**Background**

Owners of small and middle-sized gardens want the lawn kept short without mowing it themselves. We need a battery-powered robotic lawn mower that works alone inside a buried boundary wire and returns to its charging station. Children, pets and bare feet may be near it. It is a middle-priced product: cost matters, but not above safety. We expect to make 20,000 a year.

**Goals**

- Keep a lawn of 1,000 m² cut, reaching nearly all of it every three days while working 12 hours a day.
- Cut a swath of 180 mm.
- Let the owner set the height of cut by hand, from 35 mm or lower to 50 mm or higher.
- Mow for 3 hours on a charge at a mean draw of 42 W.
- Climb slopes of 15° on grass.
- Notice obstacles, turn away after touching one, and notice rain.
- Stop the blades within 2 seconds when anyone presses the stop control or lifts the machine.
- Let one adult carry it with one hand, and change its blades with a simple tool.

**Constraints**

- At most 650 mm long, 440 mm wide and 310 mm high; at most 11 kg.
- It lives outdoors all season in sun, rain, wet clippings and fertiliser. Protection IP44.
- It must meet IEC 60335-2-107 for robotic mowers.
- It mates with our existing station, which gives 29.4 V and 1.8 A through two contacts 30 mm apart, 130 mm above the ground, met by the front of the mower.
- Settings are made on the machine itself, without a phone.

---

Positions are in mm: x forward from the drive axle, y to the left, z up from the ground.

**1. What the lawn and the slope ask**

At 0.37 m/s a 180 mm swath covers 0.37 × 0.18 × 3,600 = 240 m²/h. Runs of 3 hours with a charge of 3 to 4 hours between them give two runs in 12 hours, or about 4,300 m² in three days. Random driving over 1,000 m² then misses about e^-4.3, or 1.4%. No navigation is needed beyond the wire.

I size the structure for the full 11 kg, 108 N. On 15° gravity takes 28 N, and grass drag, at an assumed 0.15, takes 16 N. On a wheel of 110 radius that is 44 × 0.11 / 2 = 2.4 N m each. Other cases are the whole weight on one wheel or one caster, a collision, and carrying.

**2. Two driven rear wheels, two trailing casters**

Unequal wheel speeds steer the mower and turn it on the spot. Four driven wheels would grip better, but two more gear motors add 1.2 kg and scrub the turf in turns. A steered axle needs room to turn.

Each planetary gear motor gives 4.5 N m at 1.5 A, against 2.4 needed. Battery and motors lie near the axle to load the driven wheels. The tyres carry two staggered rows of 16 lugs, 7.5 high.

The casters stand at x 300, y ±78, with 22 trail. A swivelling wheel sweeps a radius of about 60 and passes the cutter's shield by about 7.

**3. Easing the wheel load on the gearbox, and keeping water out**

The wheel's middle lies 22 outboard of a 6801 bearing in its own housing. With 108 N on one wheel the bearing sees about 108 × 40 / 18 = 240 N, well under its static rating of about 1 kN, and the gearbox's own output bearing about 240 - 108 = 132 N. The 12 mm shaft bends at 14 MPa. Crossing a 15° slope adds up to 28 × 110 / 18 = 171 N to each bearing and 18 MPa to the shaft; the gearbox's maker must confirm its share. A lip seal stands outside the bearing. A 10 mm hexagon, 18 long in the rim, carries the torque, so the M5 screw only holds the wheel on.

**4. Small blades that give way**

A rigid steel bar of 180 × 30 × 2 stores about 11 J at 3,000 rpm. A swinging blade of 2.5 g carries about 0.6 J and folds back from a stone, so three blades swing on a nylon disc. Each pulls 0.0025 × 0.072 × 314² = 18 N on its pivot. A 60 W brushless motor drives the disc directly at 0.19 N m. The disc turns clockwise from above, so drag tightens the hub's end screw.

**5. Height in less than one turn**

Raising the whole chassis would need linkages at four wheels. Instead the motor sits in a keyed cup that slides 30 mm. A six-start thread of 36 lead moves it in 300° of knob, so each scale mark has one meaning. A single-start thread of the same 6 mm pitch would need five turns.

A steep thread could creep. About 15 N of cutter and bellows give 15 × 36 / 2π = 86 N mm without friction. The stem's O-ring alone drags an estimated 100 N mm, and thread friction adds to that. An EPDM bellows seals the sliding cup.

**6. Keeping feet from the blades**

The blade circle ends at x 240 and the front guard stands at x 378, with slots 8 to 10 wide that let grass through. Behind, about 210 lies between the rear wall's lower edge and the blade circle. A child's hand would pass under an edge 48 above the ground and reach that far, and in front the blades are only 138 away. So the front guard reaches down to 25, and so does the skirt round the rear and the sides as far forward as x 205; that is below the lowest cut of 30. Such low edges catch on humps more, and the front one just touches where a 15° slope begins sharply, so such slopes, grass flow and a child's reach are to be tested. Yet the blades are only 20 to 25 inside the skirt, and a child's fingers fit under it; it must go lower or further out. The teeth between the slots are 51 long; 50 N on the tip of one bends it at about 40 MPa, about half of what PP-GF30 bears.

**7. One floating shell for lift and collision**

Motor current can show a collision but not a lift. The shell therefore stands on four rubber buffers of 1.9 N/mm each, so 15 N moves it 2 mm. It can rise 8 mm on pins with light springs. Three-axis Hall sensors read two magnets in the shell, at x 300 and x -38. The front springs pull 4.8 N when lifted, against an estimated 11 N of chassis weight there, so the shell rises first. Each caster also drops 10 mm off the ground and moves a magnet past a sensor.

Carrying must not hang on the buffers alone. The grip is in the rear wall, whose two hangers have eyes round the chassis's rear towers. They are free in use and bear when the mower hangs nose down, at 54 N each when held still.

**8. Stopping without software**

The red cap rocks on two arms over two normally closed switches. Either switch clears a latch, drops the motor relay and puts a brake resistor across the motor supply. Pressed home, the cap goes 2.1 mm past the switching point. About 8 N in its middle trips it.

**9. Energy and the dry compartment**

The station's 29.4 V suits seven lithium cells in series. Three hours at 42 W is 126 Wh; a 7S2P pack of 3.5 Ah 18650 cells holds 176 Wh and weighs 0.80 kg. Lead-acid at 35 Wh/kg would weigh 5.0 kg. The contacts sit in a nose slot, out of the rain.

The electronics lie in a tub under a gasketed lid, with a 6 mm sponge cord squeezed to 4. Keys, display, switch and height knob lie under a hatch. Roof planes falling 12.7° shed water.

Leads have loops: for the cutter's stroke, for lifting the lid 80 mm, and for holding the shell 130 mm up while its sealed plug is joined.

**Making it at 20,000 a year**

- Shell, hatch, bumper, trims, rear wall, lid, caps and knob: moulded ASA, for sun; covers 2.5 thick with drafted walls.
- Tub, wheel rims, drum, shield and battery cover: moulded PP-GF30, stiff and untroubled by water.
- Axle housings, forks, height sleeve, blade disc and hinge brackets: moulded PA6-GF30. The housings' bearing and seal seats are bored in one holding, because both must run true.
- Motor cup: moulded acetal, to slide on the glass-filled parts.
- Tyres: TPE moulded over the rims.
- Pins and blade screws: cold-headed stainless 304, the blade screws with a dry locking patch on the thread. Blades: stamped, hardened and ground stainless 420. Hub: turned aluminium.
- Bought: motors, pack, bearings, seals, buffers, switches, ultrasonic heads, display, connectors and standard screws.

**Assembly and service**

1. Bellows, drum, then motor cup into the tub; screw on the height sleeve.
2. Wheel drives from the sides; casters from below.
3. Boards and leads, lid, knob.
4. Build the shell on the bench, with buffers and pins. Plug in the harness, lower the shell, and clip the pins from below.
5. Wheels and caps, battery and cover, then hub, shield, disc and blades.

The owner reaches each blade from below with one hexagon key. The pack comes out behind six screws.

**Check against the brief**

- Size: met, 578 × 393 × 275 within 650 × 440 × 310.
- Mass: met by estimate, 9.2 kg against 11.
- Swath: met, 180 mm. Height: met, 30 to 60 mm for the 35 to 50 asked.
- 1,000 m² in three days: about 98.6% calculated; to be tested.
- 3 hours at 42 W: 4.2 hours calculated; to be tested. Cells of 2.6 Ah would hold 131 Wh, enough for 3.1 hours, but the drop over the charging diode leaves the pack a little below full, which could use up that 4% margin, and an aged pack would fall short. The cells of 3.5 Ah cost more, but hold 2 × 3.5 × 25.2 = 176 Wh, or 141 Wh when aged to 80%, which is 3.4 hours before the diode's share.
- 15° slope: torque met, 2.4 of 4.5 N m. With an estimated 60% of the weight on the driven wheels they need friction of (28 + 6 N of caster drag) / 63 N = 0.54; wet grass and a sharp start to the slope are to be tested.
- Obstacles and rain: ultrasonic heads, floating shell and rain pins are provided; to be tested.
- Blades stopped in 2 seconds and IP44: to be tested.
- IEC 60335-2-107: to be tested, once the skirt is lower or further out and keeps a child's fingers from the blades.
- One-hand carrying: a 90 mm grip is provided; the hangers are to be pull-tested.
- Blade change: to be tested. One 4 mm hexagon key reaches each screw. Liquid threadlocker would have to be renewed at each change, and if it were forgotten a blade could fly off. So the screws carry a dry locking patch, and new blades come with new screws. The patch must hold in the inserts, and must not turn them in the disc when a screw is undone; both are to be tested.
- Station: to be tested. The contact plates cover points 30 apart at 129.5 height. Screw heads at just those points would keep the station's contacts off the plates, so the screws sit 8.5 nearer the middle, which leaves 5.6 between each head and its point.
- Settings on the machine: four keys, a display and the height knob are provided; the menus are to be tested.
- Boundary wire and return to the station: to be tested. The coils, Hall sensors, relay and brake resistor aren't in the model yet.
- A season outdoors: to be tested.
- Cost: not costed.

**Trade-offs still open**

- A strip of 106 mm beside the cut stays unmown along walls; whether that will do is to be asked of the buyer.
- Skirts and a front guard 25 above the ground can catch on humps. For sharp 15° starts the guard needs a sloped foot, or the casters a place further forward.
- At full speed a collision brings 0.75 J, and the buffers take only 0.08 J before the shell meets its stops at 4.5 mm. The ultrasonic heads must slow the mower to about 0.12 m/s first; where they miss, the stops' load must be worked out.
- The height setting holds against creep by a thin margin if the thread is slippery. The O-ring's drag must be measured under vibration; if it falls short, the knob needs a detent.
- Leaning on the open hatch loads its small hinges through a short lever, at about (210 + 16) / 16 = 14 times the push; their strength is to be calculated before release.

design.py (build123d, millimetres) builds the pieces and their assembly, and ends with product, the parts list, where each made piece names the folder of its shop programs. Its other words: bodies: what moves as one, the first standing still; joins: how the copies of a body hold; joints: a tree, each at 0 in the pose drawn; stops: copies that meet at the end of a range; couples: gears, screws, belts and cables; followers: pushed along until they touch; rolls: how it runs on the floor; springs: their two ends; cables: drawn only; order: each copy with the way it comes from, and how far; show: about six seconds of the product at work; along: threaded on before the wire is fixed; slings: cloth or cord fast to two bodies; yearly: how many are made in a year; spec: the ratings, loads, sizes and flows of such a product; drives: what moves each axis. Part 1 of 4:

FILE: design.py
"""Robotic lawn mower, 180 mm cut. x is forward, y is the mower's left, z is up; the drive axle lies at x = 0."""

import functools
import math

from build123d import *


# ---- Mouldings in general
WALL = 2.5  # covers
TUB_WALL = 3  # chassis
DRAFT = 1
FINE_DRAFT = 0.6  # bosses, ribs and deep walls
GLUE_GAP = 0.1  # on a diameter
FOAM_LEFT = 2 / 3  # of its thickness, when squeezed
BOSS_D, PILOT_D, CLEAR_D = 8, 3.1, 4.3  # for 3.9 thread-forming screws
SMALL_BOSS_D, SMALL_PILOT_D, SMALL_CLEAR_D = 6, 2.3, 3.2  # for 2.9 thread-forming screws

# ---- Shell
RIDGE_X, RIDGE_Y, RIDGE_Z = 31, 108, 275
ROOF_FALL = 0.225  # both roof planes, mm per mm
NOSE_X, TAIL_X, CREASE_Y = 365, -115, 146  # the ends of the crease
SEAM_Z, BAND_Z, SEAM_GAP = 142.5, 111, 0.3
ARCH_X, ARCH_SEAM_X = 91.5, 125.5  # the arch's front edge at the crease and at the seam
LIP = 6  # the shell's edge below the crease and round the tail
# Left halves in plan: a straight side, a corner arc and a front arc
BROW_LINE = [(60, 145.3), (362, 145.3), (364.5, 144.4), (366.5, 142.5), (394, 91.5), (419, 0)]
SEAM_LINE = [(60, 169.5), (315, 169.5), (345, 159.5), (373.5, 140), (406.5, 80), (421.5, 0)]
BAND_LINE = [(60, 178.5), (311, 178.5), (347, 165), (378.5, 141), (409, 79), (423, 0)]
TAIL_LINE = [(TAIL_X, 145), (-137, 86), (-153, 20), (-155.5, 0)]  # a side arc and half of the middle arc
DECK_PLAN, DECK_PLAN_Z, DECK_DRAFT = [(6, 0), (-10.5, 82), (-170, 117)], 253, 12
DECK_ARC = [(-172, 232), (-70, 246), (14, 253.5)]  # the stop deck, from the side
SCOOP_PLAN, SCOOP_PLAN_Z, SCOOP_DRAFT = [(71, 86.7), (71, 108), (225, 121.4), (225, 67.6)], 266, 4
SCOOP_FLOOR_Z, SCOOP_END_X = 239.5, 211
SONAR_Y, SONAR_Z, SONAR_D = 97, 248, 14
WELL_PLAN, WELL_Z, WELL_DEPTH = [(235, 63.3), (-20, 62.8)], 215, 14
WINDOW_PLAN, WINDOW_Z = [(194, 53), (25, 53)], 219.5  # opening over the console
HATCH_PLAN = [(234, 62.6), (-20, 63)]
BEVEL_L, BEVEL_H = 4.5, 2.2  # on the shell, along the hatch's front edge
NOTCH_X, NOTCH_W, NOTCH_TOP = 13, 25, 264.5  # finger pocket
HINGE_X, HINGE_SINK, HINGE_PIN_D, HATCH_OPEN = 218, 5.5, 5, 92
HATCH_TAIL_H, TROUGH_Z = 7, 208.5  # ahead of the hinge the hatch swings down into a trough, and stops on its rear wall
HINGE_SCREW_Y, HINGE_SEAT_Z = 79, 220
TONGUE_X, TONGUE_H, TONGUE_IN = 135, 5, 6.3  # the bumper's tongue stands inside the shell's edge
NOSE_RIBS = [((399, 0), (425, 0)), ((395, 44), (425, 44)), ((375, 100), (405, 100)), ((280, 150), (280, 175)), ((200, 150), (200, 175))]  # they back it in a knock
CATCH_X, CATCH_D, CATCH_H = 19, 6, 3  # hatch magnets
STOP_PLAN, STOP_GAP = [(-39, 46.5), (-73, 52.5), (-89, 44.5)], 1.3
STOP_TOP, STOP_FOOT = 252.5, 238
STOP_PIVOT_X, STOP_STUB_D, STOP_LIP_X = -19, 4, -94.5
STOP_ARM_Y, STOP_ARM_T, STOP_ARM_H, SADDLE_T = 30, 4, 7.5, 3.6  # two arms reach forward under the deck to the pivot
RAIN_X, RAIN_L, RAIN_W, RAIN_PITCH, RAIN_TOP, RAIN_RIM = -15, 11, 18, 9, 249.5, 1.2
RAIN_PIN = [(0, -12), (1, -12), (1.2, -11.7), (1.2, 0), (2.2, 0), (2.2, 0.7), (1.4, 1.5), (0, 1.5)]

# ---- Bumper, arch trims and rear wall
SLOT_W, SLOT_Z, SLOT_H, SLOT_BACK = 68, 129.5, 18, 407  # charging slot
CONTACT_Y, CONTACT_W, CONTACT_H, CONTACT_T, CONTACT_TAB_W, CONTACT_TAB_L = 15, 24, 11, 0.8, 6.3, 10
CONTACT_PLATE_L, CONTACT_HOLE_D, CONTACT_SCREW_IN = 21, 3.4, 8.5  # the screw lies toward the middle, clear of the station's contact
LEDGE_Y, LEDGE_REAR, LEDGE_T = 161, (-105, 155.5), 4.2
FLARE_BACK, FLARE_T = 9.5, 4.5  # the flare's outer edge lies this far behind the arch; its thickness along x
REAR_Y, REAR_Z, REAR_LEAN, REAR_SHELF_Z = 142.3, 116, 3, 221
REAR_CHEEK_X, REAR_EDGE = -62, [(-69, 190), (-97, REAR_Z), (-110, REAR_Z + 0.5), (-116, 126), (-192, 140)]  # its front and lower edges
LABELS, LABEL_W, LABEL_H, LABEL_Z, LABEL_PITCH = 4, 60, 27, 150, 65  # sunk fields for the warning signs
GRIP_X, GRIP_W, GRIP_FOOT, GRIP_Z, GRIP_LIP = -128, 90, 133, 163, 5  # the carrying grip behind the rear wall, open downward
# A hanger on each side of the grip has an eye round the tub's rear tower: free while the shell floats, it bears when the mower is carried
HANGER_PLAN, HANGER_R = [(-145, 52), (-132, 66), (-126, 67), (-106, 102), (-90, 102.5), (-77, 116), (-77, 127), (-84, 145), (-145, 145)], 4
HANGER_Z, HANGER_T, HANGER_ROOT_R, HANGER_EYE_D, HANGER_DRIVER_D = 160, 4, 0.8, 24.4, 9  # a driver passes through it to the middle screw

# ---- Fixings under the shell, left side
BUMPER_SCREWS, BUMPER_TAB_W = [(165, 130, 214), (320, 125, 190), (385, 58, 176)], 20
REAR_SCREWS, REAR_TAB_T = [(-130, 54, REAR_SHELF_Z), (-120, 92, REAR_SHELF_Z), (-72, 133.5, REAR_SHELF_Z)], 3
TRIM_SCREWS = [(-47, 134, 228), (55, 134, 219)]
TRIM_FOOT, TRIM_FOOT_T, TRIM_HEEL_X = (144, 161, 120), 4, 129.5  # a third screw holds the flare to the bumper
CARRIER_Z, CARRIER_RIM = 231, 12
CARRIER_SCREWS = [(-30, 62, CARRIER_Z), (-78, 62, CARRIER_Z)]
POSTS, POST_Z = [(262, 122), (-96, 118)], 201  # the shell's seats on its buffers
POST_INSERT_L, POST_GUSSET = 10, 17
LIFT_MAGNET_XS, LIFT_MAGNET_Z, LIFT_MAGNET_D, LIFT_MAGNET_H = (300, -38), 174, 20, 5  # on the middle line, each over a three-axis Hall sensor
# Cable clips: the screw's seat, and the turn toward the eye; the first holds the harness
SHELL_CLIPS = [(42, 111, 237.2, 90), (18, -78, 244, 180), (165, 82, 212, -90), (300, 60, 198, -90)]

# ---- Drive wheels; a wheel's own z is its axis, with the tyre's outer side at 0
AXLE_Z = WHEEL_R = 110
WHEEL_Y, WHEEL_W = 193, 45
TREAD_R, RIM_R, BEAD_R, BEAD_T = 102.5, 97.5, 94.5, 3
LUGS, LUG_FOOT, LUG_TIP, LUG_BLEND, LUG_PHASE = 16, 7.5, 4.5, 3, 77
CAP_R, CAP_GROOVE_R, CAP_FLAT_R, CAP_CROWN, CAP_EDGE, CAP_WALL = 94, 91, 61, 0.5, -1.5, 2
SPOKES, STAR_T, STAR_EYE_D = 5, 2.8, 16
STAR_ARM = [(0, 55), (34, 54), (46.5, 63.5), (65, 45), (76, 21), (59, 18.5)]  # points 3 to 5 make the arc
STAR_WINDOW = [(-7, 15), (-4, 45), (37, 47.5), (51, 38), (60, 25), (28, 24)]
PEG_R, PEG_ANGLE, PEG_D, PEG_HOLE_D = 51, 28, 2.6, 3  # the star's pegs and the cap's hooks lie on the same five rays
HOOK_R, HOOK_W, HOOK_T, HOOK_BARB = 69, 8, 1.6, 0.6
WEB_Z, HUB_FOOT, HUB_TOP, WHEEL_RIBS = -13, -30, -9, 10

# ---- Wheel drives; z runs outward from the gearbox's face
DRIVE_Y, GEARBOX_D, GEARBOX_L, DRIVE_MOTOR_L, ENCODER_L = 130.5, 42, 48, 55, 10
DRIVE_PILOT_D, DRIVE_PCD, DRIVE_SHAFT_D, DRIVE_HEX = 25, 35, 12, 10
HOUSING_L, HOUSING_W, HOUSING_T, HOUSING_SCREWS = 68, 56, 4, (56, 32)
AXLE_BEARING_Z, AXLE_BEARING_D, AXLE_SEAL_Z, AXLE_SEAL_D = 15.5, 20.92, 28, 21.96  # bored seats for a 6801 bearing and a 12 x 22 x 7 lip seal
DRIVE_O_RING, O_GROOVE_W, O_GROOVE_H, SEAL_WASHER_T = 45, 2.7, 1.55, 1  # face grooves for O-rings of 2 mm cord; bonded seals M4

TUB_PLAN, TUB_R = [(-119, 61), (-70, 116), (60, 116), (352, 48)], 25
FLOOR_Z, NOSE_FLOOR = 80, [(230, 80), (260, 104)]
SHELF_Z, SHELF_PLAN = 137, [(-112, 52), (-133, 52), (-108, 135.5), (-86, 135.5), (-80, 130), (62, 130), (200, 114)]  # notched for the fingers in the grip
SHELF_RADII = [0, 2, 7, 4, 4, 7, 7]
RIM_Z, GASKET_D, GASKET_GAP = 164.5, 6, 4  # a cord of sponge, squeezed by a third
LID_GROOVE_W, LID_LIP_T, LID_LIP_H, LID_LEAD_IN, LID_EAR_R, LID_HOLE_D = 5.8, 2.2, 6.5, 2, 5.5, 5  # the groove leaves the rim 1.6 a side
LID_SCREWS = [(-127.3, 57.5), (-101, 94.5), (-45, 125), (45, 125), (145, 105.5), (240, 83.5), (332, 62), (361, 27)]
GUARD_Z, GUARD_X, GUARD_INNER_Y = 25, 166, 113
GUARD_LINE = [(GUARD_X, 164), (303, 164), (339, 153), (362, 126), (373, 68), (378, 0)]
COMB_SLOTS, COMB_PITCH, COMB_W, COMB_TOP = 10, 18, 8, 76
COMB_RIB_T, COMB_RIB = 3.8, (6, 12, 15.5)  # behind each tooth: its depth from the guard's face at the tip, at the root and under the shelf
# A skirt round the sides and the rear of the cutter, which reaches below the blades at every height of cut; in plan, and its edge from the side
SKIRT_PLAN, SKIRT_T, SKIRT_Z = [(39, 92), (52, 105), (96, 105), (106, 116.5), (260, 116.5)], 4.3, 25
SKIRT_EDGE = [(30, SKIRT_Z), (205, SKIRT_Z), (235, 55), (236, SHELF_Z)]
COVER_PLAN, COVER_R, COVER_Z = [(-117.5, 58), (-88, 90), (-24, 90)], 14, 63
COVER_GASKET_T, COVER_GASKET_OUT, COVER_SPIGOT_D = 3, 0.8, 7
COVER_SCREWS = [(-109.5, 35), (-76, 78.5), (-40, 78.5)]
BATTERY_X, BATTERY_Z, BATTERY_L, BATTERY_W, BATTERY_H, BATTERY_R = -65, 68, 68, 134, 38, 9  # 7S2P of 18650 cells
BATTERY_PLAY, CRADLE_PLAY = 3.5, 1  # at the bay's mouth, and in the cover's ribs, into which the pad presses the pack
BATTERY_PLUG_X, BATTERY_PAD_L, BATTERY_PAD_W, BATTERY_PAD_R, BATTERY_PAD_T = -91, 40, 110, 4, 5
BUFFER_D, BUFFER_H, BUFFER_HEX, BUFFER_PLATE_T, BUFFER_STUD, BUFFER_NUT = 15, 30, 16, 3, 10, 6  # 1.9 N/mm each, sideways
POST_D, POST_GUIDE, POST_WASHER_T, POST_SOCKET = 8, 18, 1.6, (4, 2.8)
SHELL_LIFT, SHELL_GIVE = 8, 4.5  # upward on the posts, and sideways on the buffers until it meets the tub

# ---- Casters
CASTER_X, CASTER_Y, CASTER_TRAIL, CASTER_R, CASTER_W = 300, 78, 22, 37.5, 26
CASTER_PIN_D, STEM_BORE_D, FORK_Y, FORK_T, FORK_CROWN_Z, CASTER_SEAT_Z = 8, 7.94, 15, 4, 82, 96
CASTER_TUBE_D, CASTER_TUBE_TOP, CASTER_DROP = 16, 147, 10  # off the ground, a caster drops until its clip lies on the upper bush
BUSH_D, BUSH_L, BUSH_FLANGE_D, BUSH_T, BUSH_SEAT_D = 10, 10, 15, 1, 9.94  # flanged plain bushes 8 x 10 x 10, in a light press
CASTER_MAGNET_D, CASTER_MAGNET_H = 16, 5  # a ring between two clips on the stem
GROOVE_D, GROOVE_W = 7, 0.95  # for a DIN 6799 clip, size 7

# ---- Cutter; heights marked * count from the blades
CUTTER_X, CUT_CIRCLE, CUT_LOW, CUT_HIGH = 150, 180, 30, 60
BLADES, BLADE_L, BLADE_W, BLADE_T, BLADE_EYE, BLADE_EYE_D, BLADE_BEVEL = 3, 35, 18, 0.6, 8, 6.3, 20
DISC_R, DISC_Z, DISC_T, DISC_SCREW_R = 72, 1.2, 3, 12.5  # *
HUB_D, HUB_FLANGE_D, HUB_FLANGE_T, HUB_SPIGOT_D, HUB_SPIGOT_L, HUB_H, HUB_SET_Z = 18, 34, 6, 12, 2.5, 13.5, 9.5
SHIELD_R, SHIELD_Z, SHIELD_TEETH, SHIELD_SCREW_R = 99, 20, 36, 33.5  # *
BLADE_MOTOR_D, BLADE_MOTOR_L, BLADE_PILOT_D, BLADE_PCD, BLADE_SHAFT_D, BLADE_SHAFT_L = 57, 56, 25, 38, 8, 22
BLADE_SHOULDER_D, BLADE_FLAT_L, BLADE_TAP_L, HUB_LEAD_IN = 10, 14.5, 12, 0.3  # a screw in the shaft's end draws the hub against the shoulder
CUP_R, CUP_H, CUP_Z, CUP_FLOOR, CUP_O_RING = 42, 126, 21, 3, 50  # *
THREAD_STARTS, THREAD_LEAD, THREAD_DEPTH, GUIDE_KEY_W, LEAD_SLOT_W = 6, 36, 2.2, 6, 10
DOME_Z, DOME_R, DOME_HOLE_R, DRUM_SCREW_R = 131, 73, 57, 66
DRUM_FOOT, DRUM_TOP, DRUM_R, NUT_Z = 106, 160, 47.9, 168.5
DRUM_PEGS = [(0, DRUM_SCREW_R, 4), (0, -DRUM_SCREW_R, 3)]  # unlike, so that the drum fits one way
BELLOWS_R, BELLOWS_FOLDS, BELLOWS_T, BELLOWS_EAR_W = (47.5, 56), 7, 1.3, 8  # an ear on its flange lies in a notch of the dome

# ---- Lid and console
CONSOLE_PLAN, CONSOLE_Z = [(-2, 58), (202, 58)], 216
KNOB_R, KNOB_TOP, STEM_D, STEM_HEX, STEM_TOP, SCALE_TICKS = 25, 234, 16, 10, 226, 7
SWITCH_X, KEYS_X, KEY_YS, KEY_D, KEY_SCREW_Y, KEY_BOARD_Z = 34, 52, (-32, -14, 14, 32), 9, 47, 206
LCD_X, LCD_W, LCD_H, LCD_HOLES, LCD_FRONT, PANE_L, PANE_W, PANE_T = 81, 80, 36, (75, 31), 7.6, 70, 22, 1.2
VENT_X, VENT_Y, VENT_D = -50, 45, 12
# The harness's socket, type SP21: place, panel hole and its flat, flange, coupling thread, and the height of the angled plug's tail
PORT_X, PORT_Y, PORT_D, PORT_FLAT, PORT_FLANGE_D, PORT_THREAD_D, PORT_GASKET_T, PLUG_TAIL_Z, PLUG_TAIL_L = 20, 82, 21, 9.5, 28, 24, 1, 30, 42

# ---- Boards: middle, length, width, underside, screw holes from the middle
BOARD_T = 1.6
MAIN_X, MAIN_L, MAIN_W, MAIN_Z = -9, 150, 120, 135
MAIN_HOLES = [(-69, 54), (-69, -54), (-29, 54), (-29, -54), (69, 54), (69, -54), (9, 0)]
FRONT_X, FRONT_L, FRONT_W, FRONT_Z, FRONT_HOLES = 296, 30, 104, 144, [(8, 20), (8, -20)]
KEY_L, KEY_W, KEY_HOLES = 19, 104, [(0, y) for y in (-KEY_SCREW_Y, 0, KEY_SCREW_Y)]
# Sockets: ways, pitch, place from the board's middle, turn. 3.96 is JST VH, 2.5 is JST XH.
MAIN_SOCKETS = {
    "battery": (3, 3.96, -68, 0, 90), "main switch": (2, 3.96, -68, -34, 90), "charger": (2, 3.96, -68, 30, 90),
    "shell": (12, 2.5, -18, 0, 90), "left wheel": (6, 2.5, 12, 54, 0), "right wheel": (6, 2.5, 12, -54, 0),
    "blade": (3, 3.96, 69, -24, 90), "blade sensors": (5, 2.5, 69, -3, 90),
    "front": (8, 2.5, 69, 34, 90), "keys": (4, 2.5, 42, 54, 0), "display": (4, 2.5, 42, -54, 0),
}
FRONT_SOCKET, KEY_SOCKET = (8, 2.5, -10, 0, 90), (4, 2.5, 0, 23, 90)

# ---- Stop switches and cable clips; a switch's heights count from its mounting holes
STOP_SWITCH_X, STOP_SWITCH_Y, STOP_SWITCH_Z, STOP_SPRING = -55, 12, 235.3, (-78, 28)
SWITCH_T, SWITCH_L, SWITCH_BASE, SWITCH_TOP, SWITCH_HOLE_PITCH, SWITCH_LEAD_Y, SWITCH_PLUNGER_Y = 5.3, 18.5, -4.2, 3.6, 13, 3, -3
PLUNGER_FREE, PLUNGER_STROKE = 9.2, 3.3  # it switches at 8.4 +- 0.3 and bottoms at 5.9
STOP_RIB_Z = 9.6  # the cap's rib at rest; pressed home, it comes down to 6.3, 2.1 past the switching point
CLIP_TAB, CLIP_BAND, CLIP_W, CLIP_T, CLIP_EYE, HARNESS_D = 8, 1.2, 10, 2.4, 4, 8

# ---- Shoulder screws: head, its height, shank, its length, thread, its length; socket and its depth
PITCHES = {4: 0.7, 5: 0.8, 6: 1, PORT_D: 1, PORT_THREAD_D: 1.5}
BLADE_SCREW, BLADE_SOCKET = (10, 2.6, 6, DISC_Z, 4, 6.5), (4, 1.7)

# ---- Coil springs: wire, outside, active coils, free length
POST_COIL = (0.6, 10, 8, 33)  # 1.0 N at rest and 2.4 N lifted: the front pair pulls 4.8 N, and the chassis's nose weighs 11 N there
STOP_COIL = (0.5, 7, 7, 24.5)  # with the switches, 8 N in the middle of the cap


# ---------------------------------------------------------------- shared shapes
def slope(degrees):
    return math.tan(math.radians(degrees))


def polar(r, degrees):
    return r * math.cos(math.radians(degrees)), r * math.sin(math.radians(degrees))


def roof_z(x):
    return RIDGE_Z - ROOF_FALL * abs(x - RIDGE_X)


def crease_z(x):
    return roof_z(TAIL_X) + (roof_z(NOSE_X) - roof_z(TAIL_X)) * (x - TAIL_X) / (NOSE_X - TAIL_X)


def arch_x(z):
    return ARCH_SEAM_X + (ARCH_X - ARCH_SEAM_X) * (z - SEAM_Z) / (crease_z(ARCH_X) - SEAM_Z)


def both(half):
    """A whole outline from its left half."""
    return [*half, *[(x, -y) for x, y in reversed(half) if y]]


def pairs(spots):
    """Each spot on the left, then on the right."""
    return [(x, side * y, *rest) for x, y, *rest in spots for side in (1, -1)]


def oblong(x, y, length, width):
    return [(x + i * length / 2, y + j * width / 2) for i, j in ((-1, -1), (1, -1), (1, 1), (-1, 1))]


def hexagon(flats):
    return [polar(flats / math.sqrt(3), 60 * k) for k in range(6)]


def corners(points):
    """For each corner: its point, the ways to its neighbours, and 1 if it is convex, else -1."""
    spots = [Vector(*p) for p in points]
    turn = sum(a.cross(b).Z for a, b in zip(spots, spots[1:] + spots[:1]))
    for before, p, after in zip(spots[-1:] + spots, spots, spots[1:] + spots[:1]):
        a, b = (before - p).normalized(), (after - p).normalized()
        yield p, a, b, math.copysign(1, b.cross(a).Z * turn)


def inset(points, by):
    moved = [p + (a + b) * (by * way / abs(a.cross(b).Z)) for p, a, b, way in corners(points)]
    return [(p.X, p.Y) for p in moved]


def rounded(points, r, z, by=0):
    """A closed outline at height z with corner radius r (one, or one a corner), set in by `by`."""
    radii = r if isinstance(r, list) else [r] * len(points)
    ends, edges = [], []
    for (p, a, b, way), radius in zip(corners(inset(points, by)), radii):
        p, half = p + Vector(0, 0, z), math.radians(a.get_angle(b)) / 2
        radius = radius and max(radius - way * by, 0.3)
        run = radius / math.tan(half)
        ends.append((p + a * run, p + (a + b).normalized() * (radius / math.sin(half) - radius), p + b * run))
    for (start, middle, end), following in zip(ends, ends[1:] + ends[:1]):
        if (end - start).length > 1e-6:
            edges.append(Edge.make_three_point_arc(start, middle, end))
        edges.append(Edge.make_line(end, following[0]))
    return Wire(edges)


def drafted(points, r, z0, z1, draft=DRAFT, by=0):
    """The outline, set in by `by` at z0, narrowing toward z1 (widening, if the draft is negative)."""
    return Solid.make_loft([rounded(points, r, z0, by), rounded(points, r, z1, by + abs(z1 - z0) * slope(draft))], ruled=True)


def cone(x, y, z0, z1, d, draft=FINE_DRAFT):
    """A boss or hole of diameter d at z0, widening toward z1 (narrowing, if the draft is negative)."""
    plane = Plane((x, y, z0), x_dir=(1, 0, 0), z_dir=(0, 0, z1 - z0))
    if not draft:
        return Solid.make_cylinder(d / 2, abs(z1 - z0), plane)
    return Solid.make_cone(d / 2, d / 2 + abs(z1 - z0) * slope(draft), abs(z1 - z0), plane)


def turned(profile):
    """A solid of revolution about z from (radius, z) points."""
    return Solid.revolve(Face(Wire.make_polygon([(r, 0, z) for r, z in profile])), 360, Axis.Z)


def across(profile, half=250):
    """A side profile of (x, z) points, drawn out to both sides."""
    return Solid.extrude(Face(Wire.make_polygon([(x, -half, z) for x, z in profile])), (0, 2 * half, 0))


def rib(start, end, z0, z1, t=1.6):
    """A drafted rib between two points in plan, t thick at its root z0."""
    a, b = Vector(*start), Vector(*end)
    side = (b - a).normalized().cross(Vector(0, 0, t / 2))
    return drafted([(p.X, p.Y) for p in (a + side, b + side, b - side, a - side)], 0, z0, z1, FINE_DRAFT)


def nose_wire(line, height, by=0):
    """A closed outline round the nose: sides, corner arcs and front arcs. height gives z for each x."""
    p = [Vector(x, y, height(x)) for x, y in inset(both(line), by)]
    arcs = [Edge.make_three_point_arc(*p[k:k + 3]) for k in (1, 3, 5, 7)]
    return Wire([Edge.make_line(p[0], p[1]), *arcs, Edge.make_line(p[9], p[10]), Edge.make_line(p[10], p[0])])


def nose_body(line0, z0, line1, z1, by0=0, by1=0):
    return Solid.make_loft([nose_wire(line0, lambda x: z0, by0), nose_wire(line1, lambda x: z1, by1)], ruled=True)


def tail_wire(z, by, front):
    p = [Vector(x, y, z) for x, y in inset(both([(front, TAIL_LINE[0][1]), *TAIL_LINE]), by)]
    arcs = [Edge.make_three_point_arc(*p[k:k + 3]) for k in (1, 3, 5)]
    return Wire([Edge.make_line(p[0], p[1]), *arcs, Edge.make_line(p[7], p[8]), Edge.make_line(p[8], p[0])])


def flipped(shape):
    return shape.mirror(Plane.XZ)


ALONG_X = Plane(origin=(0, 0, 0), x_dir=(0, 1, 0), z_dir=(1, 0, 0))  # its x, y, z are the mower's y, z, x
ALONG_Y = Plane(origin=(0, 0, 0), x_dir=(-1, 0, 0), z_dir=(0, 1, 0))  # its x, y, z are the mower's -x, z, y
HINGE_Z = roof_z(HINGE_X) - HINGE_SINK
TROUGH_X = HINGE_X + polar(HATCH_PLAN[0][0] - HINGE_X, HATCH_OPEN)[0] - polar(HATCH_TAIL_H, HATCH_OPEN)[1]
WELL_FLOOR_Z = DECK_ARC[-1][1]
WELL_KNEE_X = RIDGE_X + (RIDGE_Z - WELL_DEPTH - WELL_FLOOR_Z) / ROOF_FALL
STOP_SWING = round(math.degrees(math.asin((STOP_FOOT - CARRIER_Z) / (STOP_PIVOT_X - STOP_LIP_X))), 1)
SADDLE_YS = [y + k * (STOP_ARM_T + SADDLE_T + 0.6) / 2 for y in (STOP_ARM_Y, -STOP_ARM_Y) for k in (1, -1)]
LID_Z = RIM_Z + GASKET_GAP
CUT_Z, STROKE = (CUT_LOW + CUT_HIGH) / 2, CUT_HIGH - CUT_LOW
KNOB_TURN = 360 * STROKE / THREAD_LEAD
PIVOT_R = round(math.sqrt((CUT_CIRCLE / 2) ** 2 - (BLADE_W / 2) ** 2) - BLADE_L + BLADE_EYE, 1)
COLLAR_Z = DOME_Z + TUB_WALL - CUT_LOW - CUP_Z  # on the cup: its collar lands on the drum at the lowest cut
SLEEVE_ROOF = CUT_HIGH + CUP_Z + CUP_H  # the cup's rim meets it at the highest cut
BLADE_SHOULDER_Z = DISC_Z + DISC_T + HUB_H - CUP_Z - CUP_FLOOR  # from the motor's face
HEX_FOOT, SHAFT_END = WHEEL_Y + HUB_FOOT - DRIVE_Y, WHEEL_Y + HUB_TOP - TUB_WALL - DRIVE_Y
BATTERY_ROOF = round(BATTERY_Z + BATTERY_H + FOAM_LEFT * BATTERY_PAD_T, 1)
COVER_TOP = FLOOR_Z - FOAM_LEFT * COVER_GASKET_T
LCD_Z = CONSOLE_Z - WALL - 0.2 - LCD_FRONT
STOP_CEILING = STOP_TOP - WALL - 0.4
CONTACT_BEND_Y = CONTACT_W / 2 - 1.5 * CONTACT_T
POST_TOP, POST_FOOT = POST_Z - BUFFER_H, SHELF_Z - TUB_WALL - SHELL_LIFT  # of a tower, and of a spring on its washer
POST_FITTED, STOP_FITTED = POST_TOP - POST_GUIDE - POST_FOOT, STOP_CEILING - CARRIER_Z
GASKET_IN = TUB_WALL / 2 + 0.05  # the lid gasket's middle, from the tub's outline


# ---------------------------------------------------------------- shell, in the mower's frame
@functools.cache
def under_roof(depth):
    """All that lies more than `depth` under the two roof planes and the two long facets."""
    ridge = Vector(RIDGE_X, RIDGE_Y, RIDGE_Z)
    nose, tail = (Vector(x, CREASE_Y, roof_z(x)) - ridge for x in (NOSE_X, TAIL_X))
    facet = nose.cross(tail).normalized()
    body = Solid.make_box(700, 500, 200, Plane((-220, -250, 100)))
    for side, normal in ((1, Vector(ROOF_FALL, 0, 1)), (1, Vector(-ROOF_FALL, 0, 1)), (1, facet), (-1, Vector(facet.X, -facet.Y, facet.Z))):
        body = body.split(Plane((RIDGE_X, side * RIDGE_Y, RIDGE_Z), z_dir=normal).offset(-depth), Keep.BOTTOM)
    return body


@functools.cache
def shell_body(depth):
    """The shell as a solid, or the room that lies `depth` under its skin."""
    brow = nose_wire(BROW_LINE, lambda x: crease_z(x) + 2, depth)
    with BuildPart() as body:
        add(Solid.make_loft([nose_wire(SEAM_LINE, lambda x: SEAM_Z, depth), brow], ruled=True))
        add(across([(0, 100), (arch_x(100), 100), (arch_x(260), 260), (0, 260)]), mode=Mode.SUBTRACT)
        # The lip over the arches and round the tail; inside, it opens downward
        low, high = (depth - 0.4, depth + 1) if depth else (-0.6, 1)
        add(Solid.make_loft([tail_wire(190, low, NOSE_X - 10), tail_wire(280, high, NOSE_X - 10)], ruled=True))
        add(under_roof(depth), mode=Mode.INTERSECT)
    return body.part


def shell_edge():
    """The shell's lower edge from the side, from the tail to the seam."""
    arch_z = crease_z(ARCH_X) - LIP
    return [(-220, roof_z(-220) - LIP), (TAIL_X, roof_z(TAIL_X) - LIP), (arch_x(arch_z), arch_z), (ARCH_SEAM_X, SEAM_Z)]


def over_deck(depth):
    """All that lies over the stop deck, the floor of the hatch's well and its trough, these lowered by `depth`."""
    arc, brink = [Vector(x, -150, z - depth) for x, z in DECK_ARC], TROUGH_X - depth - 0.15
    floor = [(WELL_KNEE_X, WELL_FLOOR_Z), (brink, roof_z(brink) - WELL_DEPTH), (TROUGH_X - depth, TROUGH_Z), (250, TROUGH_Z)]
    rest = [arc[2], *[(x, -150, z - depth) for x, z in floor], (250, -150, 300), (arc[0].X, -150, 300), arc[0]]
    return Solid.extrude(Face(Wire([Edge.make_three_point_arc(*arc), *Wire.make_polygon(rest, close=False).edges()])), (0, 300, 0))


def deck_hollow(grow):
    return drafted(both(DECK_PLAN), [30, 9, 0, 0, 9], 228, 290, -DECK_DRAFT, (DECK_PLAN_Z - 228) * slope(DECK_DRAFT) - grow)


def scoop(grow):
    """The left ultrasonic scoop, or the outside of its walls."""
    rear = SCOOP_PLAN[0][0]
    floor = Plane((rear, 0, SCOOP_FLOOR_Z - grow), z_dir=(SCOOP_FLOOR_Z - roof_z(SCOOP_END_X), 0, SCOOP_END_X - rear))
    return drafted(SCOOP_PLAN, 3, 225, 280, -SCOOP_DRAFT, (SCOOP_PLAN_Z - 225) * slope(SCOOP_DRAFT) - grow).split(floor, Keep.TOP)


@functools.cache
def shell_hollows(grow):
    """The stop deck, the hatch's well and the scoops, or the outside of their walls."""
    with BuildPart() as hollows:
        add(deck_hollow(grow))
        add(drafted(both(WELL_PLAN), [4, 0, 0, 4], WELL_Z - 10, 290, -FINE_DRAFT, 0.1 - grow))
        add(over_deck(grow), mode=Mode.INTERSECT)
        add([scoop(grow), flipped(scoop(grow))])
    return hollows.part


def hinge_slot():
    """The left hinge pin's way through the wall of the well, open downward; it also drains the trough."""
    return drafted(oblong(HINGE_X, WELL_PLAN[0][1] + 1.5, HINGE_PIN_D + 0.3, 3.6), 0, HINGE_Z + HINGE_PIN_D / 2 + 0.15, 205, -FINE_DRAFT)


def hatch_bevel():
    front = WELL_PLAN[0][0]
    face = Plane((front, 0, roof_z(front) - BEVEL_H), z_dir=(ROOF_FALL * BEVEL_L - BEVEL_H, 0, BEVEL_L))
    return drafted(oblong(front - 1, 0, 2 * BEVEL_L + 4, 2 * HATCH_PLAN[0][1]), 4, WELL_Z, 240, -FINE_DRAFT).split(face, Keep.TOP)


def magnet_post(x, top):
    with BuildPart() as post:
        add(cone(x, 0, LIFT_MAGNET_Z, top, LIFT_MAGNET_D + 4))
        add([cone(x, 0, LIFT_MAGNET_Z, LIFT_MAGNET_Z + LIFT_MAGNET_H, LIFT_MAGNET_D + GLUE_GAP, 0), cone(x, 0, LIFT_MAGNET_Z, top, LIFT_MAGNET_D - 1, -FINE_DRAFT)], mode=Mode.SUBTRACT)
    return post.part


def sonar_hole(side, length=12):
    return Solid.make_cylinder((SONAR_D + GLUE_GAP) / 2, length, Plane((SCOOP_PLAN[0][0] - 6, side * SONAR_Y, SONAR_Z), z_dir=(1, 0, 0)))


def deck_openings():
    """For the stop cap and for the rain sensor."""
    return [drafted(both(STOP_PLAN), 5, 238, 260, -DRAFT, -STOP_GAP), drafted(oblong(RAIN_X, 0, RAIN_L, RAIN_W), 2.5, 245, 260, -DRAFT, -0.7)]


def make_shell():
    screws = pairs(BUMPER_SCREWS + REAR_SCREWS + TRIM_SCREWS + CARRIER_SCREWS) + [clip[:3] for clip in SHELL_CLIPS]
    hinges = pairs([(HINGE_X, HINGE_SCREW_Y, HINGE_SEAT_Z)])
    with BuildPart() as room:
        add(shell_body(WALL))
        add(shell_hollows(WALL), mode=Mode.SUBTRACT)
    with BuildPart() as bosses:
        add([cone(x, y, z, 280, BOSS_D) for x, y, z in screws])
        add([cone(x, y, z, 280, SMALL_BOSS_D) for x, y, z in hinges])
        add(magnet_post(LIFT_MAGNET_XS[0], 280))
        for x, y in pairs(POSTS):
            gussets = [((x - POST_GUSSET, y), (x + POST_GUSSET, y)), ((x, y), (x, y - math.copysign(POST_GUSSET, y)))]
            add([cone(x, y, POST_Z, 280, 14), *[rib(start, end, roof_z(x) + 3, POST_Z + 5, 2) for start, end in gussets]])
        add(cone(CATCH_X, 0, WELL_FLOOR_Z - CATCH_H - 1.5, 280, CATCH_D + 4))
        add(drafted(both(WINDOW_PLAN), 10, WINDOW_Z, 280, -2, -WALL))
        add([cone(x, y, z, 280, PILOT_D, -FINE_DRAFT) for x, y, z in screws], mode=Mode.SUBTRACT)
        add([cone(x, y, z, z + 8.5, SMALL_PILOT_D, 0) for x, y, z in hinges], mode=Mode.SUBTRACT)
        add([s for x, y in pairs(POSTS) for s in (cone(x, y, POST_Z, POST_Z + POST_INSERT_L, 7, 0), cone(x, y, POST_Z, 280, 6.9, -FINE_DRAFT))], mode=Mode.SUBTRACT)
        # Ribs that keep the stop cap's stubs in their saddles
        add([rib((STOP_PIVOT_X - 4, y), (STOP_PIVOT_X + 4, y), 260, STOP_FOOT + STOP_STUB_D / 2 + 0.2, 2.2) for y in SADDLE_YS])
        add(under_roof(WALL - 0.3), mode=Mode.INTERSECT)
        add(shell_hollows(WALL - 0.3), mode=Mode.SUBTRACT)
    with BuildPart() as ribs:  # each has a notch for the bumper's tongue
        notch = SEAM_Z + TONGUE_H + 0.5
        add([nose_body(SEAM_LINE, SEAM_Z, SEAM_LINE, notch, TONGUE_IN + 0.6, TONGUE_IN + 0.4), drafted(oblong(300, 0, 300, 400), 0, notch, 210, 0)])
        blanks = [rib(start, end, 205, SEAM_Z + 0.5, 2.6) for start, end in NOSE_RIBS]
        add(Compound(blanks + [flipped(blank) for blank in blanks[1:]]), mode=Mode.INTERSECT)
        add(shell_body(WALL - 0.3), mode=Mode.INTERSECT)
    with BuildPart() as shell:
        add(shell_body(0))
        add(room.part, mode=Mode.SUBTRACT)
        add(across([*shell_edge(), (ARCH_SEAM_X, 100), (-220, 100)]), mode=Mode.SUBTRACT)
        add(shell_hollows(0), mode=Mode.SUBTRACT)
        add([bosses.part, ribs.part])
        add(drafted(both(WINDOW_PLAN), 10, WINDOW_Z - 1, 280, -2), mode=Mode.SUBTRACT)
        add(deck_openings(), mode=Mode.SUBTRACT)
        add(cone(CATCH_X, 0, WELL_FLOOR_Z - CATCH_H, WELL_FLOOR_Z + 1, CATCH_D + GLUE_GAP, 0), mode=Mode.SUBTRACT)
        add([sonar_hole(1), sonar_hole(-1), hinge_slot(), flipped(hinge_slot()), hatch_bevel()], mode=Mode.SUBTRACT)
    return shell.part


def hatch_body(depth):
    with BuildPart() as body:
        add(drafted(both(HATCH_PLAN), [3.2, 0, 0, 3.2], WELL_Z, 280, FINE_DRAFT, depth))
        add(under_roof(depth), mode=Mode.INTERSECT)
        add(deck_hollow(depth), mode=Mode.SUBTRACT)
    return body.part


def hatch_relief():
    """The skirt's edge round the hinge and along the tail, from the side."""
    return [(HINGE_X - 22, roof_z(HINGE_X - 22) - WELL_DEPTH - 1), (HINGE_X - 2, HINGE_Z - HATCH_TAIL_H), (HINGE_X + 22, HINGE_Z - HATCH_TAIL_H)]


def finger_notch(top=NOTCH_TOP):
    return drafted(oblong(0, 0, 2 * NOTCH_X, NOTCH_W), 0, 250, top, DRAFT)


def hinge_bore(side, length=6):
    return Solid.make_cylinder(HINGE_PIN_D / 2 + 0.12, length, Plane((HINGE_X, side * (HATCH_PLAN[0][1] - 5), HINGE_Z), z_dir=(0, side, 0)))


def make_hatch():
    edge = HATCH_PLAN[0][1]
    with BuildPart() as inside:
        add(drafted(oblong(0, 0, 2 * NOTCH_X + 3, NOTCH_W + 3), 0, WELL_FLOOR_Z, 280, -FINE_DRAFT))
        add(finger_notch(280), mode=Mode.SUBTRACT)
        add(cone(CATCH_X, 0, WELL_FLOOR_Z, 280, CATCH_D + 4))
        add([drafted(oblong(HINGE_X - 3, y, 26, 3), 0, WELL_Z, 240, -FINE_DRAFT) for _, y in pairs([(0, edge - 2.9)])])
        add(hatch_body(WALL - 0.3), mode=Mode.INTERSECT)
        add([cone(CATCH_X, 0, WELL_FLOOR_Z, WELL_FLOOR_Z + CATCH_H + 0.1, CATCH_D + GLUE_GAP, 0), cone(CATCH_X, 0, WELL_FLOOR_Z, 280, CATCH_D - 1, -FINE_DRAFT)], mode=Mode.SUBTRACT)
    with BuildPart() as hatch:
        add(hatch_body(0))
        add(hatch_body(WALL), mode=Mode.SUBTRACT)
        add(inside.part)
        add(over_deck(-0.1), mode=Mode.INTERSECT)
        add(across([*hatch_relief(), (HINGE_X + 22, 200), (HINGE_X - 22, 200)]), mode=Mode.SUBTRACT)
        add(finger_notch(), mode=Mode.SUBTRACT)
        add([hinge_bore(1), hinge_bore(-1)], mode=Mode.SUBTRACT)
    return hatch.part


def make_hinge_bracket():  # the left one in place, about the hinge's axis
    wall, seat, pin_end = WELL_PLAN[0][1] + WALL + 0.5, HINGE_SEAT_Z - HINGE_Z, HATCH_PLAN[0][1] - 4.8
    profile = [(wall, 1.8), (wall + 3, 1.8), (wall + 3, seat), (HINGE_SCREW_Y + 5, seat), (HINGE_SCREW_Y + 5, seat - WALL), (wall, seat - WALL)]
    with BuildPart() as bracket:
        add([ALONG_X * drafted(profile, 0.8, 0, end, FINE_DRAFT) for end in (4, -4)])
        with BuildSketch(Plane.XZ.offset(-pin_end)):
            Circle(HINGE_PIN_D / 2)
        extrude(amount=pin_end - wall - 2)
        chamfer(bracket.edges().sort_by(Axis.Y)[0], 0.5)
        add(cone(0, HINGE_SCREW_Y, seat - 4, seat + 1, SMALL_CLEAR_D, 0), mode=Mode.SUBTRACT)
    return bracket.part


def charging_slot(grow, front=430):
    """The slot's room, or the outside of its walls."""
    if grow:
        return drafted(oblong((SLOT_BACK - grow + front) / 2, 0, front - SLOT_BACK + grow, SLOT_W + 2 * grow), 0, SEAM_Z - SEAM_GAP - 1, SLOT_Z - SLOT_H / 2 - grow)
    outline = oblong(0, SLOT_Z, SLOT_W, SLOT_H)
    mouth = SEAM_LINE[-1][0] - 5.5
    return ALONG_X * Solid.make_loft([rounded(outline, 5, SLOT_BACK, 1.2), rounded(outline, 5, mouth, 0.8), rounded(outline, 5, front, -2.2)], ruled=True)


def contact_holes():
    """For each contact a screw hole and a slit for its tab, through the back of the slot."""
    holes = [cone(y, SLOT_Z, SLOT_BACK - 5, SLOT_BACK + 1, CONTACT_HOLE_D, 0) for _, y in pairs([(0, CONTACT_Y - CONTACT_SCREW_IN)])]
    slits = [drafted(oblong(y, SLOT_Z, 2.6, 7), 0, SLOT_BACK - 5, SLOT_BACK + 1, 0) for _, y in pairs([(0, CONTACT_Y + CONTACT_W / 2)])]
    return [ALONG_X * s for s in holes + slits]


def make_bumper():
    top = SEAM_Z - SEAM_GAP
    with BuildPart() as pocket:
        add(charging_slot(WALL))
        add(nose_body(BAND_LINE, BAND_Z, SEAM_LINE, top, 1.5, 1.5), mode=Mode.INTERSECT)
    with BuildPart() as ties:
        add(rib(TRIM_FOOT[:2], (TRIM_FOOT[0], BAND_LINE[0][1]), top - 1, TRIM_FOOT[2] + 1, 2.2))
        add(nose_body(BAND_LINE, BAND_Z, SEAM_LINE, top, 1.5, 1.5), mode=Mode.INTERSECT)
    with BuildPart() as tongue:
        add(nose_body(SEAM_LINE, top - 1, SEAM_LINE, top + TONGUE_H, WALL, 5))
        add(nose_body(SEAM_LINE, top - 2, SEAM_LINE, top + TONGUE_H + 1, TONGUE_IN + 0.2, TONGUE_IN), mode=Mode.SUBTRACT)
        add(across([(0, top - 2), (TONGUE_X, top - 2), (TONGUE_X + 0.5, top + 10), (0, top + 10)]), mode=Mode.SUBTRACT)
    with BuildPart() as bumper:
        add(nose_body(BAND_LINE, BAND_Z, SEAM_LINE, top))
        add(nose_body(BAND_LINE, BAND_Z, SEAM_LINE, top - WALL, WALL, WALL), mode=Mode.SUBTRACT)
        add(nose_body(SEAM_LINE, top - WALL - 1, SEAM_LINE, top + 1, 19, 19.2), mode=Mode.SUBTRACT)
        add(across([(0, 100), (arch_x(100), 100), (arch_x(160), 160), (0, 160)]), mode=Mode.SUBTRACT)
        add([pocket.part, tongue.part])
        # Tabs and hollow towers that reach up to the shell's bosses
        for (x, y, z), reach in zip(pairs(BUMPER_SCREWS), pairs([(0, 23), (6, 25), (10, 3)])):
            with BuildSketch(Plane.XY.offset(top - WALL)):
                with Locations((x + reach[0] / 2, y + reach[1] / 2)):
                    SlotCenterToCenter(math.hypot(*reach), BUMPER_TAB_W, rotation=math.degrees(math.atan2(reach[1], reach[0])))
            extrude(amount=WALL)
            add(cone(x, y, z, top - 1, 13))
            add(rib((x + reach[0] / 5, y + reach[1] / 5), (x + reach[0], y + reach[1]), top - 1, top + 12))
            add([cone(x, y, z - WALL, top - 4, 8.6), cone(x, y, z - 4, z + 1, CLEAR_D, 0)], mode=Mode.SUBTRACT)
        # Bosses for the feet of the arch trims, tied to the wall
        for x, y, z in pairs([TRIM_FOOT]):
            add([cone(x, y, z, top - 1, BOSS_D), rib((x, y), (x + 13, y), top - 1, z + 4, 2.2)])
            add(ties.part if y > 0 else flipped(ties.part))
            add(cone(x, y, z, top - WALL, PILOT_D, -FINE_DRAFT), mode=Mode.SUBTRACT)
        add([charging_slot(0), *contact_holes()], mode=Mode.SUBTRACT)
    return bumper.part


def trim_frame():
    """The left trim's top plane, the ends of its flare's front inner edge, and the way from there to its outer edge."""
    top = Plane((ARCH_X, CREASE_Y, crease_z(ARCH_X) - 0.2), z_dir=(crease_z(0) - crease_z(1), 0.1, 1))
    head, foot = Vector(ARCH_X - 0.2, CREASE_Y + 0.05, crease_z(ARCH_X)), Vector(arch_x(BAND_Z) - 0.2, BAND_LINE[0][1] - 1, BAND_Z)
    return top, head, foot, Vector(-FLARE_BACK, LEDGE_Y - CREASE_Y, 0)


def lug_sides(x, z):
    """What lies between the two drafted sides of a trim's lug."""
    return across([(x - 12, z - WALL), (x + 12, z - WALL), (x + 12.5, z + 25), (x - 12.5, z + 25)])


def trim_lug(x, y, z):
    top = crease_z(x) - 2
    with BuildPart() as lug:
        with BuildSketch(ALONG_X.offset(x)):
            Polygon((y - 6, z - WALL), (CREASE_Y + 2.7, z - WALL), (CREASE_Y + 3, top), (CREASE_Y, top), (CREASE_Y - 0.2, z), (y - 5.9, z), align=None)
        extrude(amount=15, both=True)
        add(lug_sides(x, z), mode=Mode.INTERSECT)
    return lug.part


def trim_foot_prism(front, inner, lean):
    """Upward from the underside of a trim's foot. Its rear and outer faces open upward; its inner face leans in, or out if `lean` is negative."""
    z, outer, run = TRIM_FOOT[2] - TRIM_FOOT_T, BAND_LINE[0][1] - 1.5, 150 * slope(DRAFT)
    plans = [[(TRIM_HEEL_X - k, inner + lean * k), (front + k, inner + lean * k), (front + k, outer + k), (TRIM_HEEL_X - k, outer + k)] for k in (0, run)]
    return Solid.make_loft([rounded(plans[0], 0, z), rounded(plans[1], 0, z + 150)], ruled=True)


def make_left_arch_trim():
    top, head, foot, back = trim_frame()
    inner = head.Y
    face = Plane(head, z_dir=back.cross(head - foot))
    with BuildPart() as ledge:
        add(drafted([(TAIL_X, inner), LEDGE_REAR, (ARCH_X - FLARE_BACK, LEDGE_Y), (ARCH_X + 5, LEDGE_Y), (ARCH_X + 5, inner)], [0, 3, 0, 0, 0], 245, 215, FINE_DRAFT))
        split(bisect_by=top, keep=Keep.BOTTOM)
        split(bisect_by=top.offset(-LEDGE_T), keep=Keep.TOP)
        split(bisect_by=face, keep=Keep.BOTTOM)
    with BuildPart() as flare:
        above = head + (head - foot) * 0.05
        add(Solid.extrude(Face(Wire.make_polygon([above, above + back, foot + back, foot])), (-FLARE_T, 0, 0)))
        split(bisect_by=top, keep=Keep.BOTTOM)
    with BuildPart() as shoe:  # it passes behind the bumper's end, and under its boss
        x, y, z = TRIM_FOOT
        add(trim_foot_prism(x, y - 1, 1))
        split(bisect_by=face, keep=Keep.BOTTOM)
        split(bisect_by=Plane(head, z_dir=Vector(0, 1, 0).cross(head - foot)), keep=Keep.BOTTOM)
        add(drafted([(TRIM_HEEL_X + 1, y - 6), (x + 6, y - 6), (x + 6, y + 11.5), (TRIM_HEEL_X + 1, y + 11.5)], 2, z - TRIM_FOOT_T, z))
        add(cone(x, y, z - TRIM_FOOT_T, z, CLEAR_D, 0), mode=Mode.SUBTRACT)
    with BuildPart() as trim:
        add([ledge.part, flare.part, shoe.part])
        # Two lugs that pass under the shell's lip
        for x, y, z in TRIM_SCREWS:
            add(trim_lug(x, y, z))
            add(cone(x, y, z - 4, z + 1, CLEAR_D, 0), mode=Mode.SUBTRACT)
    return trim.part


def make_right_arch_trim():
    with BuildPart() as trim:
        add(make_left_arch_trim())
        mirror(about=Plane.XZ, mode=Mode.REPLACE)
    return trim.part


def rear_body(depth):
    """The rear wall as a solid, or the room that lies `depth` inside it."""
    wires = []
    for z in (REAR_Z - 10, 245):
        lean = (245 - z) * slope(REAR_LEAN)
        side = [(-50, REAR_Y + 1.3), (TAIL_X + 8, REAR_Y), (TAIL_X + 0.7, REAR_Y - 2.6), (TAIL_X - 3.6, REAR_Y - 8)]
        half = [(x + lean * 0.3, y) for x, y in side] + [(x + 0.4 + lean, y) for x, y in TAIL_LINE[1:]]
        p = [Vector(x, y, z) for x, y in inset(both(half), depth)]
        arcs = [Edge.make_three_point_arc(*p[k:k + 3]) for k in (1, 3, 5, 7, 9)]
        wires.append(Wire([Edge.make_line(p[0], p[1]), *arcs, Edge.make_line(p[11], p[12]), Edge.make_line(p[12], p[0])]))
    return Solid.make_loft(wires, ruled=True)


def rear_outline():
    """The rear wall's edges from the side: top, front and bottom."""
    return [*[(x, z - SEAM_GAP) for x, z in shell_edge()[:2]], (REAR_CHEEK_X, crease_z(REAR_CHEEK_X) - LIP - SEAM_GAP), *REAR_EDGE]


def rear_tab(x, y, z, width, reach):
    """A tab that runs forward from `reach` behind its screw, and has its thickness at the screw."""
    return ALONG_X * drafted(oblong(y, z - REAR_TAB_T / 2, width, REAR_TAB_T + 2 * reach * slope(FINE_DRAFT)), 0, x - reach, x + 6.5, FINE_DRAFT)


def grip_frame(grow, foot):
    """The room for the fingers from the height `foot` up, or the outside of its walls."""
    outline = oblong(0, (foot + GRIP_Z + grow) / 2, GRIP_W + 2 * grow, GRIP_Z + grow - foot)
    return ALONG_X * drafted(outline, [0, 0, 4 + grow, 4 + grow], -150, GRIP_X + (not grow), FINE_DRAFT if grow else -FINE_DRAFT)


def hanger_holes():
    """Each hanger's eye and its hole for the driver; they widen downward."""
    spots = [(*POSTS[1], HANGER_EYE_D), (*REAR_SCREWS[1][:2], HANGER_DRIVER_D)]
    return [cone(x, y, HANGER_Z + HANGER_T, HANGER_Z - HANGER_T, d) for x, y, d in pairs(spots)]

def make_rear_wall():
    with BuildPart() as fingers:
        add(grip_frame(0, GRIP_FOOT - 5))
        add(Pos(GRIP_LIP, 0, 0) * rear_body(WALL), mode=Mode.INTERSECT)
    with BuildPart() as hangers:
        with BuildSketch(Plane.XY.offset(HANGER_Z)) as plan:
            Polygon(*HANGER_PLAN, align=None)
            fillet(plan.vertices(), HANGER_R)
            mirror(about=Plane.XZ)
        extrude(amount=HANGER_T, both=True)
        root, half = HANGER_PLAN[0][0] - 1, HANGER_T / 2
        add(across([(root, HANGER_Z - half), (root + half / slope(FINE_DRAFT), HANGER_Z), (root, HANGER_Z + half)]), mode=Mode.INTERSECT)
        add(rear_body(1.5), mode=Mode.INTERSECT)
        add(hanger_holes(), mode=Mode.SUBTRACT)
    with BuildPart() as shelf:
        add(grip_frame(2.4, GRIP_FOOT))
        add([grip_frame(0, GRIP_FOOT + 2.4), fingers.part], mode=Mode.SUBTRACT)
        # Gusseted tabs across the tail, and a rail along each cheek
        for x, y, z in pairs(REAR_SCREWS[:2]):
            wedge = across([(x - 26, z - 1), (x + 6, z - 1), (x + 6, z - 2), (x - 26, z - 34)])
            add([rear_tab(x, y, z, 16, 26), *[ALONG_X * drafted(oblong(y + k, z - 18, 2.2, 36), 0, x - 26, x + 6, FINE_DRAFT) & wedge for k in (6, -6)]])
        add([rear_tab(x, y + math.copysign(3, y), z, 17, 45) for x, y, z in pairs(REAR_SCREWS[2:])])
        add(rear_body(1.5), mode=Mode.INTERSECT)
    with BuildPart() as fields:
        for k in range(LABELS):
            add(ALONG_X * drafted(oblong((k - (LABELS - 1) / 2) * LABEL_PITCH, LABEL_Z, LABEL_W, LABEL_H), 2, -100, -160, -DRAFT, 0.6))
        add(rear_body(0.5), mode=Mode.SUBTRACT)
    with BuildPart() as wall:
        add(rear_body(0))
        add(rear_body(WALL), mode=Mode.SUBTRACT)
        add(across(rear_outline()), mode=Mode.INTERSECT)
        add(hangers.part)
        fillet([edge for edge in wall.edges(Select.NEW) if edge.length > 2 * HANGER_T], HANGER_ROOT_R)
        add(shelf.part)
        add(fields.part, mode=Mode.SUBTRACT)
        add([cone(x, y, z - 5, z + 1, CLEAR_D, 0) for x, y, z in pairs(REAR_SCREWS)], mode=Mode.SUBTRACT)
    return wall.part


def deck_z(x):
    arc = Edge.make_three_point_arc(*[(a, 0, z) for a, z in DECK_ARC])
    return arc.arc_center.Z + math.sqrt(arc.radius ** 2 - (x - arc.arc_center.X) ** 2)


def make_stop_cap():
    outline, front_x, rear_x = both(STOP_PLAN), STOP_PLAN[0][0], STOP_PLAN[-1][0]
    with BuildPart() as cap:
        add(Solid.make_loft([rounded(outline, 5, STOP_FOOT, -0.5), rounded(outline, 5, STOP_TOP - 1.8, 0.6), rounded(outline, 5, STOP_TOP, 4)], ruled=True))
        add(drafted(outline, 8, STOP_TOP - 0.4, STOP_TOP + 1, -30, 6), mode=Mode.SUBTRACT)
        add(drafted(outline, 5, STOP_FOOT - 1, STOP_CEILING, 4, WALL - 0.6), mode=Mode.SUBTRACT)
        # Arms with their stubs, lips that stop it under the deck, spring pegs and the rib that works the switches
        for _, y in pairs([(0, STOP_ARM_Y)]):
            add(rib((front_x - 1, y), (STOP_PIVOT_X + 3, y), STOP_FOOT, STOP_FOOT + STOP_ARM_H, STOP_ARM_T))
            add(rib((front_x - 1, y), (STOP_SWITCH_X - 8, y), STOP_CEILING + 0.5, STOP_FOOT + 0.5, 2.2))
            with BuildSketch(Plane.XZ.offset(-y)):
                with Locations((STOP_PIVOT_X, STOP_FOOT)):
                    Circle(STOP_STUB_D / 2)
            extrude(amount=STOP_ARM_T / 2 + SADDLE_T + 0.3, both=True)
        for x, y in pairs([STOP_SPRING]):
            add(drafted(oblong((STOP_LIP_X + rear_x + 1) / 2, y, rear_x + 1 - STOP_LIP_X, 12), 0, STOP_FOOT, deck_z(STOP_LIP_X) - WALL))
            add(cone(x, y, STOP_CEILING - 4, STOP_CEILING + 1, 4, 3))
        add(rib((STOP_SWITCH_X + 0.25, -STOP_ARM_Y), (STOP_SWITCH_X + 0.25, STOP_ARM_Y), STOP_CEILING + 1, STOP_SWITCH_Z + STOP_RIB_Z, 2.2))
    return cap.part


SWITCH_SCREW_YS = [y + k * SWITCH_HOLE_PITCH / 2 for _, y in pairs([(0, STOP_SWITCH_Y)]) for k in (-1, 1)]
SWITCH_SEAT_X = STOP_SWITCH_X + SWITCH_T / 2


def switch_pilots():
    return [ALONG_X * cone(y, STOP_SWITCH_Z, SWITCH_SEAT_X - 1, SWITCH_SEAT_X + 8.4, SMALL_PILOT_D, 0) for y in SWITCH_SCREW_YS]


def make_stop_carrier():
    under = CARRIER_Z - WALL
    plan = [(-7, 14), (-22, 69), (-98, 69)]
    with BuildPart() as carrier:
        add(drafted(both(plan), 6, CARRIER_Z, under - CARRIER_RIM, FINE_DRAFT))
        add(drafted(both(plan), 6, under, under - CARRIER_RIM - 1, -FINE_DRAFT, 2.2), mode=Mode.SUBTRACT)
        add(rib((STOP_LIP_X + 6, -68), (STOP_LIP_X + 6, 68), under + 1, under - CARRIER_RIM, 2.2))
        add(magnet_post(LIFT_MAGNET_XS[1], under + 1))
        # Saddles for the cap's stubs, one on each side of an arm
        add([drafted(oblong(STOP_PIVOT_X, y, 9, SADDLE_T), 0, CARRIER_Z - 1, STOP_FOOT + STOP_STUB_D / 2) for y in SADDLE_YS])
        with BuildSketch(Plane.XZ):
            with Locations((STOP_PIVOT_X, STOP_FOOT + 3)):
                SlotCenterToCenter(6, STOP_STUB_D + 0.3, rotation=90)
        extrude(amount=60, both=True, mode=Mode.SUBTRACT)
        # Bosses for the two switches, and slots for their leads
        add([drafted(oblong(SWITCH_SEAT_X + 4.3, y, 9.6, SMALL_BOSS_D), 0, CARRIER_Z - 1, STOP_SWITCH_Z + SMALL_BOSS_D / 2) for y in SWITCH_SCREW_YS])
        add([drafted(oblong(SWITCH_SEAT_X - 1, 0, 2, 50), 0, CARRIER_Z, STOP_FOOT + 2, 0), *switch_pilots()], mode=Mode.SUBTRACT)
        add([drafted(oblong(x, y, 4, 11), 0, under, CARRIER_Z, 0) for x, y in pairs([(STOP_SWITCH_X, STOP_SWITCH_Y)])], mode=Mode.SUBTRACT)
        add([cone(x, y, CARRIER_Z + 4, CARRIER_Z - 1, 4, 3) for x, y in pairs([STOP_SPRING])])
        # The rain sensor's head; its rim holds the drops round the pins
        head = oblong(RAIN_X, 0, RAIN_L, RAIN_W)
        add(drafted(head, 2.5, RAIN_TOP + RAIN_RIM, CARRIER_Z - 1, -FINE_DRAFT))
        add(drafted(head, 2.5, RAIN_TOP + RAIN_RIM, RAIN_TOP, 10, RAIN_RIM), mode=Mode.SUBTRACT)
        add(drafted(head, 2.5, RAIN_TOP - 4, under - 1, -FINE_DRAFT, 2), mode=Mode.SUBTRACT)
        add([cone(RAIN_X, y, RAIN_TOP - 5, RAIN_TOP + 1, 2.32, 0) for _, y in pairs([(0, RAIN_PITCH / 2)])], mode=Mode.SUBTRACT)
        add([cone(x, y, under - 1, z + 1, CLEAR_D, 0) for x, y, z in pairs(CARRIER_SCREWS)], mode=Mode.SUBTRACT)
    return carrier.part


def make_rain_pin():  # its shank is knurled, and takes a 2.4 push-on receptacle
    with BuildPart() as pin:
        add(turned(RAIN_PIN))
    return pin.part
